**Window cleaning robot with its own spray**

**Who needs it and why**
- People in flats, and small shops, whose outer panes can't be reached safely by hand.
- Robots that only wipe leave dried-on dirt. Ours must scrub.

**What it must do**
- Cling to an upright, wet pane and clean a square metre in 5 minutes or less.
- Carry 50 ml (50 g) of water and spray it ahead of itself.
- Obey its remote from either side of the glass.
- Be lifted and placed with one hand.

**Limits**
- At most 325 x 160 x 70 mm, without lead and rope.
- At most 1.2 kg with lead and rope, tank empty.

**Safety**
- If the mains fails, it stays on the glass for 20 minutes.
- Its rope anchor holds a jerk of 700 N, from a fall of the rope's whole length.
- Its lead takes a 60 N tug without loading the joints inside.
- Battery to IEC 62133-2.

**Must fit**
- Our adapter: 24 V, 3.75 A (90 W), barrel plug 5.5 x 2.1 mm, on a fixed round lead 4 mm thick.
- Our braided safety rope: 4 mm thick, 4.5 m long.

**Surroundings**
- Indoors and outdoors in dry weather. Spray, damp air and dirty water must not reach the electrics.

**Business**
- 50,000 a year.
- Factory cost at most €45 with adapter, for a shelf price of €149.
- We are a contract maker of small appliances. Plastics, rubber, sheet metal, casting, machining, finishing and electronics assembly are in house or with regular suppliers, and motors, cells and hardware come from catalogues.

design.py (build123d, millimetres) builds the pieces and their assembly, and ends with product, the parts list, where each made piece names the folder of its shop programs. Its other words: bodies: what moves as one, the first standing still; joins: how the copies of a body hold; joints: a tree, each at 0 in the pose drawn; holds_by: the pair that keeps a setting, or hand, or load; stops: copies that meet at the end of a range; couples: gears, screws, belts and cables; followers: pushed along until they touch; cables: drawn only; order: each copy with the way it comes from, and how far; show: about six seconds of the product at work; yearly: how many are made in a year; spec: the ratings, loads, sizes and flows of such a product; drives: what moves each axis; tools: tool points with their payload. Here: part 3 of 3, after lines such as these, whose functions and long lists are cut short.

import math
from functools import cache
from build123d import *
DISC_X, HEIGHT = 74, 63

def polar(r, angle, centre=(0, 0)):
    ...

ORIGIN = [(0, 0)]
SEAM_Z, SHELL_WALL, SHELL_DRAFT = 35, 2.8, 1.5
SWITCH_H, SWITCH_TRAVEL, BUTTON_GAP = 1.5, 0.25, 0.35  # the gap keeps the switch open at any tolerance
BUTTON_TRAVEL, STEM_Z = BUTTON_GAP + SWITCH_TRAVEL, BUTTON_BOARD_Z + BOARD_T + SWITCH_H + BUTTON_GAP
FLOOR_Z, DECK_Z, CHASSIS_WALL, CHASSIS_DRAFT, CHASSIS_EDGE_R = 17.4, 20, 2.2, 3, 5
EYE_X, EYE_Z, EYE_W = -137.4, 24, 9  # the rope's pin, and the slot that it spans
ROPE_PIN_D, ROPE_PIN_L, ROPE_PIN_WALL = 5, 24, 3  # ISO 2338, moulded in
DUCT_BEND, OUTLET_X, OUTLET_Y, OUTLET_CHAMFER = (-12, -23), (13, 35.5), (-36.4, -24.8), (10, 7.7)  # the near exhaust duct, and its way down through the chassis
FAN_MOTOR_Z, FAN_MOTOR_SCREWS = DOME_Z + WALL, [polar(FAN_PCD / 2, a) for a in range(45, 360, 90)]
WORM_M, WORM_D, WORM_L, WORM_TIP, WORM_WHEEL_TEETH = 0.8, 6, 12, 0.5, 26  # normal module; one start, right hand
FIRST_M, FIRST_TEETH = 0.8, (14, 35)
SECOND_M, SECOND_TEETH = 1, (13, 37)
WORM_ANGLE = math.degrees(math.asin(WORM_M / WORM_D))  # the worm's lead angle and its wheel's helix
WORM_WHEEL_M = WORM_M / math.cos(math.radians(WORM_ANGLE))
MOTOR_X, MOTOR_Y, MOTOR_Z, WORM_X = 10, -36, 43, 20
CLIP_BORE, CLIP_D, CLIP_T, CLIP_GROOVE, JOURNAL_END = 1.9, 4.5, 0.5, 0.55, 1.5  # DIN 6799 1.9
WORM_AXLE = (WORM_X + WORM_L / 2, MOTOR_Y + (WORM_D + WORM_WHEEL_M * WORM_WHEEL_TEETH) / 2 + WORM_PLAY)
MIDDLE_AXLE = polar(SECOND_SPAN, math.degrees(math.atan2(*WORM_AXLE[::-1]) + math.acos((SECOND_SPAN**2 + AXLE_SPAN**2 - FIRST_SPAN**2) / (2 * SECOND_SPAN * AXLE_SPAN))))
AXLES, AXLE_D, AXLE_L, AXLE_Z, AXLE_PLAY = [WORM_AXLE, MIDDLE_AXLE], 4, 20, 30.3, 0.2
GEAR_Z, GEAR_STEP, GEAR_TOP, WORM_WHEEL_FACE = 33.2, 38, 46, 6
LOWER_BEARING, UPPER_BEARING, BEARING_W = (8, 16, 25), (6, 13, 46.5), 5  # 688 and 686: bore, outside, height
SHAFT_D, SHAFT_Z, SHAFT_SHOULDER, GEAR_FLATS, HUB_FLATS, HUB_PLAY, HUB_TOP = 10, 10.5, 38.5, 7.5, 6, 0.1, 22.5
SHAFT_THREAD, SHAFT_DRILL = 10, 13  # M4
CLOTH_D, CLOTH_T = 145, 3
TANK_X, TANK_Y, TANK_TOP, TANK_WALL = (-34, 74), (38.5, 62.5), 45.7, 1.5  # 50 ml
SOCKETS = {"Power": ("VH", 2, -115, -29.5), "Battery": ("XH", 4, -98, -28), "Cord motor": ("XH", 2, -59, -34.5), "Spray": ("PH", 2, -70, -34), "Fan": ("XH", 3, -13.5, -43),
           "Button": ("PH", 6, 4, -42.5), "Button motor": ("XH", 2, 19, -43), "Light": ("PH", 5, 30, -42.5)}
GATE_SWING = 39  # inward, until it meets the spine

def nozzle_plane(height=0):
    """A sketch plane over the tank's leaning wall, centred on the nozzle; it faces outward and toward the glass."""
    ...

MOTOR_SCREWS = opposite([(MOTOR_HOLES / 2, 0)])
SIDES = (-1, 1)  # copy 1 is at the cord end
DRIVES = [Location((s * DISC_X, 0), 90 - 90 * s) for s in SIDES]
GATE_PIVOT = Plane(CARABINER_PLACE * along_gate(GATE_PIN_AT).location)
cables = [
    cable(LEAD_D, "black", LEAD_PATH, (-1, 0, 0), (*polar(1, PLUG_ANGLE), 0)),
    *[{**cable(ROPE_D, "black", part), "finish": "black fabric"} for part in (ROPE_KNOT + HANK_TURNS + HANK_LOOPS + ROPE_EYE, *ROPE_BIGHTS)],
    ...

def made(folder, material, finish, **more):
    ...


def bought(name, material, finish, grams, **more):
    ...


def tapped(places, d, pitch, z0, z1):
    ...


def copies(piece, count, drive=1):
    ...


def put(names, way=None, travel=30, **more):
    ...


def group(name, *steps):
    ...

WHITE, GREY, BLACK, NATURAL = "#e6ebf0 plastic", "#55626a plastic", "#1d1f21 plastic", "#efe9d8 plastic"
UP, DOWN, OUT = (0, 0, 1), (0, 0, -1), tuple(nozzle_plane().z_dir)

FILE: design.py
ENDS = {1: "cord", 2: "button"}
DRIVE_MOTOR = "brushed DC motor RS-385 24 V 0.95 A, 16 W, 14 mN m at 10800 rpm, 13000 rpm free, 0.5 end play, knurled shaft, with suppression capacitors"
FAN_MOTOR = "brushless DC blower motor 35 x 15, cased inner rotor, 6 slots, 4 poles, 14.4 V 45 W, 2000 rpm/V, 0.5 ohm, 14 mN m at 23000 rpm, sensorless, two ball bearings, knurled stainless shaft"
SWITCH, DC_PLUG, CARABINER = "tactile switch 5.2 x 5.2 x 1.5, 2.5 N, 12 V 50 mA", "moulded DC plug 5.5 x 2.1, 24 V 5 A", "spring-gate carabiner 55 x 30"
RATIO = WORM_WHEEL_TEETH * FIRST_TEETH[1] / FIRST_TEETH[0] * SECOND_TEETH[1] / SECOND_TEETH[0]
STEP = 240


def on_drive(n, x, y, z):
    return list((DRIVES[n - 1] * Pos(x, y, z)).position)


def drive_steps(n):
    outboard, inboard = (SIDES[n - 1], 0, 0), (-SIDES[n - 1], 0, 0)
    # The worm wheel twists as it goes down; the worm and the middle gear, both still free, share the turn
    helix = {"lead": 1.5 * math.pi * WORM_WHEEL_M * WORM_WHEEL_TEETH / math.tan(math.radians(WORM_ANGLE)), "at": on_drive(n, *WORM_AXLE, MOTOR_Z)}
    # Before the lid goes on, worm, teeth and pins get 3 g of plastic-safe PAO grease with PTFE, NLGI 1
    return [
        group(f"motor {n}", put([f"Drive motor-{n}", f"Drive motor rotor-{n}"]), put(f"Worm-{n}", outboard, 20)),
        group(f"shaft {n}", put(f"Output shaft-{n}"), put(f"Output gear-{n}", UP, 20)),
        group(f"lid {n}", put(f"Gearbox lid-{n}"), put([f"Upper bearing inner ring-{n}", f"Upper bearing outer ring-{n}"], DOWN, 20)),
        group(f"drive {n}", put(f"Gearbox base-{n}"), put([f"Lower bearing inner ring-{n}", f"Lower bearing outer ring-{n}"], UP),
              put([f"Worm bearing inner ring-{n}", f"Worm bearing outer ring-{n}"], inboard, 40), put(f"@motor {n}", inboard, 60), put(f"Worm clip-{n}", UP, 15),
              put(copies("Drive motor screw with nylon patch", 2, n), outboard, 40), put(copies("Gear axle", 2, n), UP), put(f"Middle gear-{n}", UP), put(f"Worm wheel-{n}", UP, **helix),
              put(f"@shaft {n}", UP, 50), put(f"@lid {n}", UP), put(copies("Gearbox screw", 3, n), UP)),
        put(f"@drive {n}", UP, 50), put(copies("Drive screw", 3, n), UP, 40)]


def disc_steps(n):
    return [group(f"wheel {n}", put(f"Hub insert-{n}"), put(f"Wheel-{n}", DOWN), put(f"Wheel seal-{n}", UP, 20)), put(f"@wheel {n}", DOWN), put(f"Wheel screw with nylon patch-{n}", DOWN, 20),
            group(f"pad {n}", put(f"Cloth ring-{n}"), put(f"Cloth-{n}", in_place="opened")), put(f"@pad {n}", DOWN, 20)]


product = {
    "name": "Twin-disc window cleaning robot with spray",
    "yearly": 50000,
    "pieces": {
        "Chassis": made("chassis", "ABS", WHITE),
        "Top shell": made("top_shell", "ABS", WHITE),
        "Trim ring": made("trim_ring", "ABS", GREY),
        "Cord panel": made("cord_panel", "ABS", WHITE),
        "Button panel": made("button_panel", "ABS", WHITE),
        "Teardrop window": made("window", "PC", "#24292d plastic"),
        "Button bezel": made("bezel", "ABS", GREY),
        "Button": made("button", "ABS", GREY),
        "Button cap": made("button_cap", "aluminium 5052-H32", "aluminium"),
        "Button spring": made("button_spring", "foam", "black foam"),
        "Chamber gasket": made("chamber_gasket", "foam", "black foam"),
        "Chamber cover": made("chamber_cover", "ABS", BLACK),
        "Fan housing": made("fan_housing", "PA6-GF30", BLACK),
        "Impeller": made("impeller", "PA6-GF30", NATURAL),
        "Impeller shroud": made("impeller_shroud", "PA6-GF30", NATURAL),
        "Drive gasket": made("drive_gasket", "foam", "black foam"),
        "Gearbox base": made("gearbox_base", "PA6-GF30", BLACK),
        "Gearbox lid": made("gearbox_lid", "PA6-GF30", BLACK),
        "Worm": made("worm", "brass C360", "brass"),
        "Worm wheel": made("worm_wheel", "acetal (POM)", "white plastic"),
        "Middle gear": made("middle_gear", "PA6-GF30", NATURAL),
        "Output gear": made("output_gear", "acetal (POM)", "white plastic"),
        "Output shaft": made("output_shaft", "stainless steel 303", "stainless steel", threads=tapped(ORIGIN, 4, 0.7, SHAFT_Z, SHAFT_Z + SHAFT_THREAD)),
        "Wheel": made("wheel", "ABS", WHITE),
        "Hub insert": made("hub_insert", "sintered stainless steel", "stainless steel"),
        "Wheel seal": made("wheel_seal", "foam", "grey foam"),
        "Cloth ring": made("cloth_ring", "PP", WHITE),
        "Tank": made("tank", "ABS", WHITE),
        "Tank lid": made("tank_lid", "ABS", WHITE),
        "Tank cap": made("tank_cap", "silicone", "grey rubber"),
        "Wick": made("wick", "felt", "white felt"),
        "Atomiser seal": made("atomiser_seal", "foam", "white foam"),
        "Atomiser cushion": made("atomiser_cushion", "foam", "white foam"),
        "Nozzle cover": made("nozzle_cover", "ABS", WHITE),
        "Battery pad": made("battery_pad", "foam", "black foam"),
        "Light lens": made("light_lens", "PC", "clear"),
        "Lead grommet": made("grommet", "TPE", "black rubber"),
        "Lead clamp": made("lead_clamp", "PA6-GF30", BLACK),
        "Main board": made("main_board", "FR4", "green plastic"),
        "Button board": made("button_board", "FR4", "green plastic"),
        "Light board": made("light_board", "FR4", "green plastic"),
        "Cloth": bought("microfibre cleaning cloth 145 mm with elastic hem", "fabric", "#878d8a fabric", 11),
        "Drive motor": bought(DRIVE_MOTOR, "steel", "zinc steel", 48, threads=tapped(MOTOR_SCREWS, 2.5, 0.45, 0, -3.5)),
        "Drive motor rotor": bought(DRIVE_MOTOR, "steel", "steel", 24),
        "Fan motor stator": bought(FAN_MOTOR, "steel", "zinc steel", 57, threads=tapped(FAN_MOTOR_SCREWS, 3, 0.5, FAN_MOTOR_Z, FAN_MOTOR_Z + 3.6)),
        "Fan motor rotor": bought(FAN_MOTOR, "stainless steel 304", "stainless steel", 9),
        "Battery": bought("lithium-ion battery pack 14.8 V 0.65 Ah, with protection board and thermistor", "lithium-ion cells", "blue plastic", 70),
        "Atomiser": bought("ultrasonic mesh atomiser disc 16 mm 113 kHz 1.5 W", "stainless steel 316", "stainless steel", 0.6),
        "Power switch": bought(SWITCH, "plastic", "steel", 0.1),
        "Switch plunger": bought(SWITCH, "brass", "brass", 0.02),
        "Pressure sensor": bought("pressure sensor XGZP6859D -10 kPa 3.3 V", "plastic", BLACK, 0.4),
        "Pressure tube": bought("silicone tube 2.8 x 4.6", "silicone", "white rubber", 0.7, tube=4.6),
        **{f"{name} {part}": bought(f"JST {series} {kind}, {pins} ways, {amps} A", "PA6", NATURAL, round(0.15 * pins, 1)) for name, (series, pins, _, _) in SOCKETS.items()
           for amps in [{"VH": 10, "XH": 3, "PH": 2}[series]] for part, kind in (("socket", "header"), ("plug", "plug housing"))},
        "DC plug": bought(DC_PLUG, "PVC", BLACK, 7),
        "DC plug barrel": bought(DC_PLUG, "brass", "chrome", 1.5),
        "Carabiner": bought(CARABINER, "aluminium", "aluminium", 4.5),
        "Carabiner gate": bought(CARABINER, "aluminium", "aluminium", 1.5),
        **{f"{place} bearing {ring} ring": {"bought": f"BEARING {size}"} for place, size in (("Lower", 688), ("Upper", 686), ("Worm", 683)) for ring in ("inner", "outer")},
        "Gear axle": {"bought": f"ISO2338 {AXLE_D}x{AXLE_L}"},
        "Rope pin": {"bought": f"ISO2338 {ROPE_PIN_D}x{ROPE_PIN_L}", "finish": "stainless steel"},
        "Worm clip": {"bought": f"DIN6799 {CLIP_BORE}"},
        **{f"{what} screw with nylon patch": {"bought": f"ISO7045 {size}", "finish": "stainless steel"} for what, size in (("Wheel", "M4x10"), ("Fan motor", "M3x5"), ("Drive motor", "M2.5x5"))},
        "Drive screw": {"bought": "TAPPING 2.9x13", "finish": "stainless steel"},
        **{f"{what} screw": {"bought": "TAPPING 2.9x9.5", "finish": "stainless steel"} for what in ("Shell", "Cover", "Fan", "Gearbox", "Tank")},
        **{f"{what} screw": {"bought": "TAPPING 2.2x6.5", "finish": "stainless steel"} for what in ("Button board", "Light board", "Main board", "Nozzle", "Lead clamp")},
    },
    "bodies": {
        "frame": ["Chassis-1"],
        **{f"{end} {body}": [f"{piece}-{n}" for piece in pieces] for n, end in ENDS.items() for body, pieces in {
            "disc": ["Output shaft", "Output gear", "Lower bearing inner ring", "Upper bearing inner ring", "Wheel", "Hub insert", "Wheel seal", "Wheel screw with nylon patch", "Cloth ring", "Cloth"],
            "middle gear": ["Middle gear"], "worm wheel": ["Worm wheel"], "motor": ["Drive motor rotor", "Worm", "Worm bearing inner ring", "Worm clip"]}.items()},
        "fan": ["Fan motor rotor-1", "Impeller-1", "Impeller shroud-1"],
        "button": ["Button-1", "Button cap-1"],
        "plunger": ["Switch plunger-1"],
        "gate": ["Carabiner gate-1"],
    },
    "joins": [
        ["Chassis-1", "Rope pin-1", "overmould"],
        ["Cord panel-1", "Top shell-1", "glue"], ["Button panel-1", "Top shell-1", "glue"], ["Teardrop window-1", "Button panel-1", "glue"], ["Button bezel-1", "Button panel-1", "glue"],
        ["Button cap-1", "Button-1", "glue"], ["Button spring-1", "Button board-1", "glue"], ["Power switch-1", "Button board-1", "solder"], ["Light lens-1", "Chassis-1", "glue"], ["Chamber gasket-1", "Chamber cover-1", "glue"],
        # Both welds are ultrasonic; the energy directors that melt away aren't drawn
        ["Impeller shroud-1", "Impeller-1", "weld"], ["Impeller-1", "Fan motor rotor-1", "press"], ["Tank lid-1", "Tank-1", "weld"], ["Tank cap-1", "Tank-1", "press"], ["Battery pad-1", "Battery-1", "glue"],
        *[[ring, "Top shell-1", "glue"] for ring in copies("Trim ring", 2)],
        ["Pressure sensor-1", "Main board-1", "solder"], ["Pressure tube-1", "Pressure sensor-1", "press"], ["Pressure tube-1", "Chamber cover-1", "press"],
        *[join for name in SOCKETS for join in ([f"{name} socket-1", "Main board-1", "solder"], [f"{name} plug-1", f"{name} socket-1", "press"])],
        *[[f"{a}-{n}", f"{b}-{n}", how] for n in ENDS for a, b, how in (
            ("Worm", "Drive motor rotor", "press"), ("Output gear", "Output shaft", "press"), ("Lower bearing outer ring", "Gearbox base", "press"), ("Upper bearing outer ring", "Gearbox lid", "press"),
            ("Worm bearing outer ring", "Gearbox base", "press"), ("Worm clip", "Worm", "snap"), ("Lower bearing inner ring", "Output shaft", "press"),
            ("Wheel", "Hub insert", "overmould"), ("Wheel seal", "Wheel", "glue"), ("Cloth ring", "Wheel", "snap"))],
        *[[axle, f"Gearbox {half}-{n}", "press"] for n in ENDS for axle in copies("Gear axle", 2, n) for half in ("base", "lid")],
    ],
    "joints": [
        *[{"name": f"{end} {body}", "type": "hinge", "on": "frame", "moves": f"{end} {body}", "at": on_drive(n, *at), "axis": list(axis)} for n, end in ENDS.items() for body, at, axis in (
            ("disc", (0, 0, LOWER_BEARING[2] + BEARING_W / 2), UP), ("middle gear", (*MIDDLE_AXLE, GEAR_STEP), UP), ("worm wheel", (*WORM_AXLE, MOTOR_Z), UP),
            ("motor", (MOTOR_X, MOTOR_Y, MOTOR_Z), (SIDES[n - 1], 0, 0)))],
        {"name": "fan", "type": "hinge", "on": "frame", "moves": "fan", "at": [0, 0, FAN_MOTOR_Z], "axis": list(DOWN)},
        {"name": "button", "type": "slide", "on": "frame", "moves": "button", "at": [DISC_X, 0, HEIGHT], "axis": list(DOWN), "range": [0, BUTTON_TRAVEL], "holds_by": ["Button spring-1", "Button-1"]},
        {"name": "switch", "type": "slide", "on": "frame", "moves": "plunger", "at": [DISC_X, 0, STEM_Z], "axis": list(DOWN), "range": [0, SWITCH_TRAVEL], "holds_by": ["Switch plunger-1", "Power switch-1"]},
        {"name": "gate", "type": "hinge", "on": "frame", "moves": "gate", "at": list(GATE_PIVOT.origin), "axis": list(-GATE_PIVOT.x_dir), "range": [0, GATE_SWING], "holds_by": ["Carabiner gate-1", "Carabiner-1"]},
    ],
    "stops": [{"joint": "button", "at": 0, "between": ["Button-1", "Button bezel-1"]}, {"joint": "button", "at": BUTTON_TRAVEL, "between": ["Button-1", "Switch plunger-1"]},
              {"joint": "switch", "at": SWITCH_TRAVEL, "between": ["Switch plunger-1", "Power switch-1"]}],
    "followers": [{"joint": "switch", "between": ["Switch plunger-1", "Button-1"], "toward": -1}],
    "couples": [{"follows": f"{end} {follower}", "drive": f"{end} {leader}", "ratio": ratio, "between": [f"{a}-{n}", f"{b}-{n}"]} for n, end in ENDS.items() for follower, leader, ratio, a, b in (
        ("middle gear", "disc", -SECOND_TEETH[1] / SECOND_TEETH[0], "Middle gear", "Output gear"), ("worm wheel", "middle gear", -FIRST_TEETH[1] / FIRST_TEETH[0], "Worm wheel", "Middle gear"),
        ("motor", "worm wheel", -WORM_WHEEL_TEETH, "Worm", "Worm wheel"))],
    # A disc: 14 mN m x 185 x 0.53, for a greased worm at a friction of 0.08 and two spur stages; its peak is set by the bridge's current limit, and its speed is the free one.
    # The worm doesn't lock itself: the bridge brakes the gripping disc.
    "drives": [*[{"joint": f"{end} disc", "by": [f"Drive motor-{n}", f"Drive motor rotor-{n}"], "rated": 1.35, "peak": 2.1, "speed": round(13000 * 6 / RATIO)} for n, end in ENDS.items()],
               {"joint": "fan", "by": ["Fan motor stator-1", "Fan motor rotor-1"], "rated": 0.014, "peak": 0.02, "speed": 23000 * 6}],
    "tools": [{"on": "Tank-1", "at": [sum(TANK_X) / 2, sum(TANK_Y) / 2, SEAM_Z], "payload_kg": 0.05}],  # its only payload is the water
    "cables": cables,
    "order": [
        put("Rope pin-1"), put("Chassis-1", DOWN), put("Light lens-1", UP, 40), put("Light board-1", UP, 40), put(copies("Light board screw", 2), UP, 40),
        group("cover", put("Chamber cover-1"), put("Chamber gasket-1", DOWN, 20)), put("@cover", UP, 40), put(copies("Cover screw", 2), UP, 40),
        group("impeller", put("Impeller-1"), put("Impeller shroud-1", DOWN, 10)),
        group("fan", put("Fan housing-1"), put(["Fan motor stator-1", "Fan motor rotor-1"], UP), put(copies("Fan motor screw with nylon patch", 4), DOWN), put("@impeller", DOWN)),
        put("@fan", UP, 40), put(copies("Fan screw", 4), UP, 40),
        put(copies("Drive gasket", 2), UP, 40), *drive_steps(1), *drive_steps(2),
        group("nozzle", put("Nozzle cover-1"), *[put(f"Atomiser{piece}-1", -nozzle_plane().z_dir, 10) for piece in (" cushion", "", " seal")]),
        group("tank", put("Tank-1"), put("Wick-1", in_place="threaded"), put("Tank lid-1", UP, 20), put("@nozzle", OUT, 20), put(copies("Nozzle screw", 2), OUT, 20)),
        put("@tank", UP, 50), put(copies("Tank screw", 2), DOWN),
        group("battery", put("Battery-1"), put("Battery pad-1", UP, 10)), put("@battery", UP, 45),
        group("main board", put("Main board-1"), put([*(f"{name} socket-1" for name in SOCKETS), "Pressure sensor-1"], UP, 15)), put("@main board", UP, 40), put(copies("Main board screw", 4), UP, 40),
        put("Pressure tube-1", UP, 40), put("Lead grommet-1", UP, 20), put("Lead clamp-1", UP, 20), put(copies("Lead clamp screw", 2), UP, 20),
        # The DC plug and grommet come on the lead, the carabiner on the rope, and the button's plug goes in just before the top
        put([f"{name} plug-1" for name in SOCKETS], UP),
        put(["DC plug-1", "DC plug barrel-1"], UP), put(["Carabiner-1", "Carabiner gate-1"], UP),
        group("button", put("Button-1"), put("Button cap-1", UP, 10)),
        group("button board", put("Button board-1"), put(["Power switch-1", "Switch plunger-1"], UP, 10), put("Button spring-1", UP, 10)),
        group("button panel", put("Button panel-1"), put(["Teardrop window-1", "Button bezel-1"], DOWN, 15), put("@button", DOWN, 15), put("@button board", DOWN, 15), put(copies("Button board screw", 3), DOWN, 15)),
        group("top", put("Top shell-1"), put(copies("Trim ring", 2), UP, 10), put(["Cord panel-1"], UP, 10), put("@button panel", UP, 20)),
        put("@top", UP, 40), put(copies("Shell screw", 6), DOWN, 50),
        *disc_steps(1), *disc_steps(2), put("Tank cap-1", DOWN),
    ],
    "show": [{"move": {"button": BUTTON_TRAVEL}, "seconds": 0.3}, {"move": {"button": 0}, "light": True, "seconds": 0.3}, {"move": {"fan": 720}, "seconds": 0.8},
             *[{"move": {"cord disc": cord, "button disc": button, "fan": 1800 + 1080 * k}, "seconds": 1.15, "steady": True}
               for k, (cord, button) in enumerate([(-30, STEP), (-30 - STEP, STEP + 30), (-60 - STEP, 2 * STEP + 30), (-60 - 2 * STEP, 2 * STEP + 60)])]],

    # The loads are the discs' torque and the rope's jerk when it catches a fall of its whole length. The battery only holds it on the glass when the mains fails.
    "spec": {"grams": 1050, "volts": 24, "watts": 90, "run_hours": 0.33, "size": [None, None, HEIGHT],
             "loads": [*[{"joint": f"{end} disc", "newton_metres": 1.35} for end in ENDS.values()], {"on": "Rope pin-1", "newtons": 700, "way": [-1, 0, 0], "at": [EYE_X, 0, EYE_Z]}],
             "flows": [{"of": "air", "bar": 0.025, "in": [*polar(20, 15, (s * DISC_X, 0)), CLOTH_T + 1], "out": [s * (OUTLET_X[1] - 7), s * sum(OUTLET_Y) / 2, FLOOR_Z + 1], "bore": 2} for s in SIDES]},
}
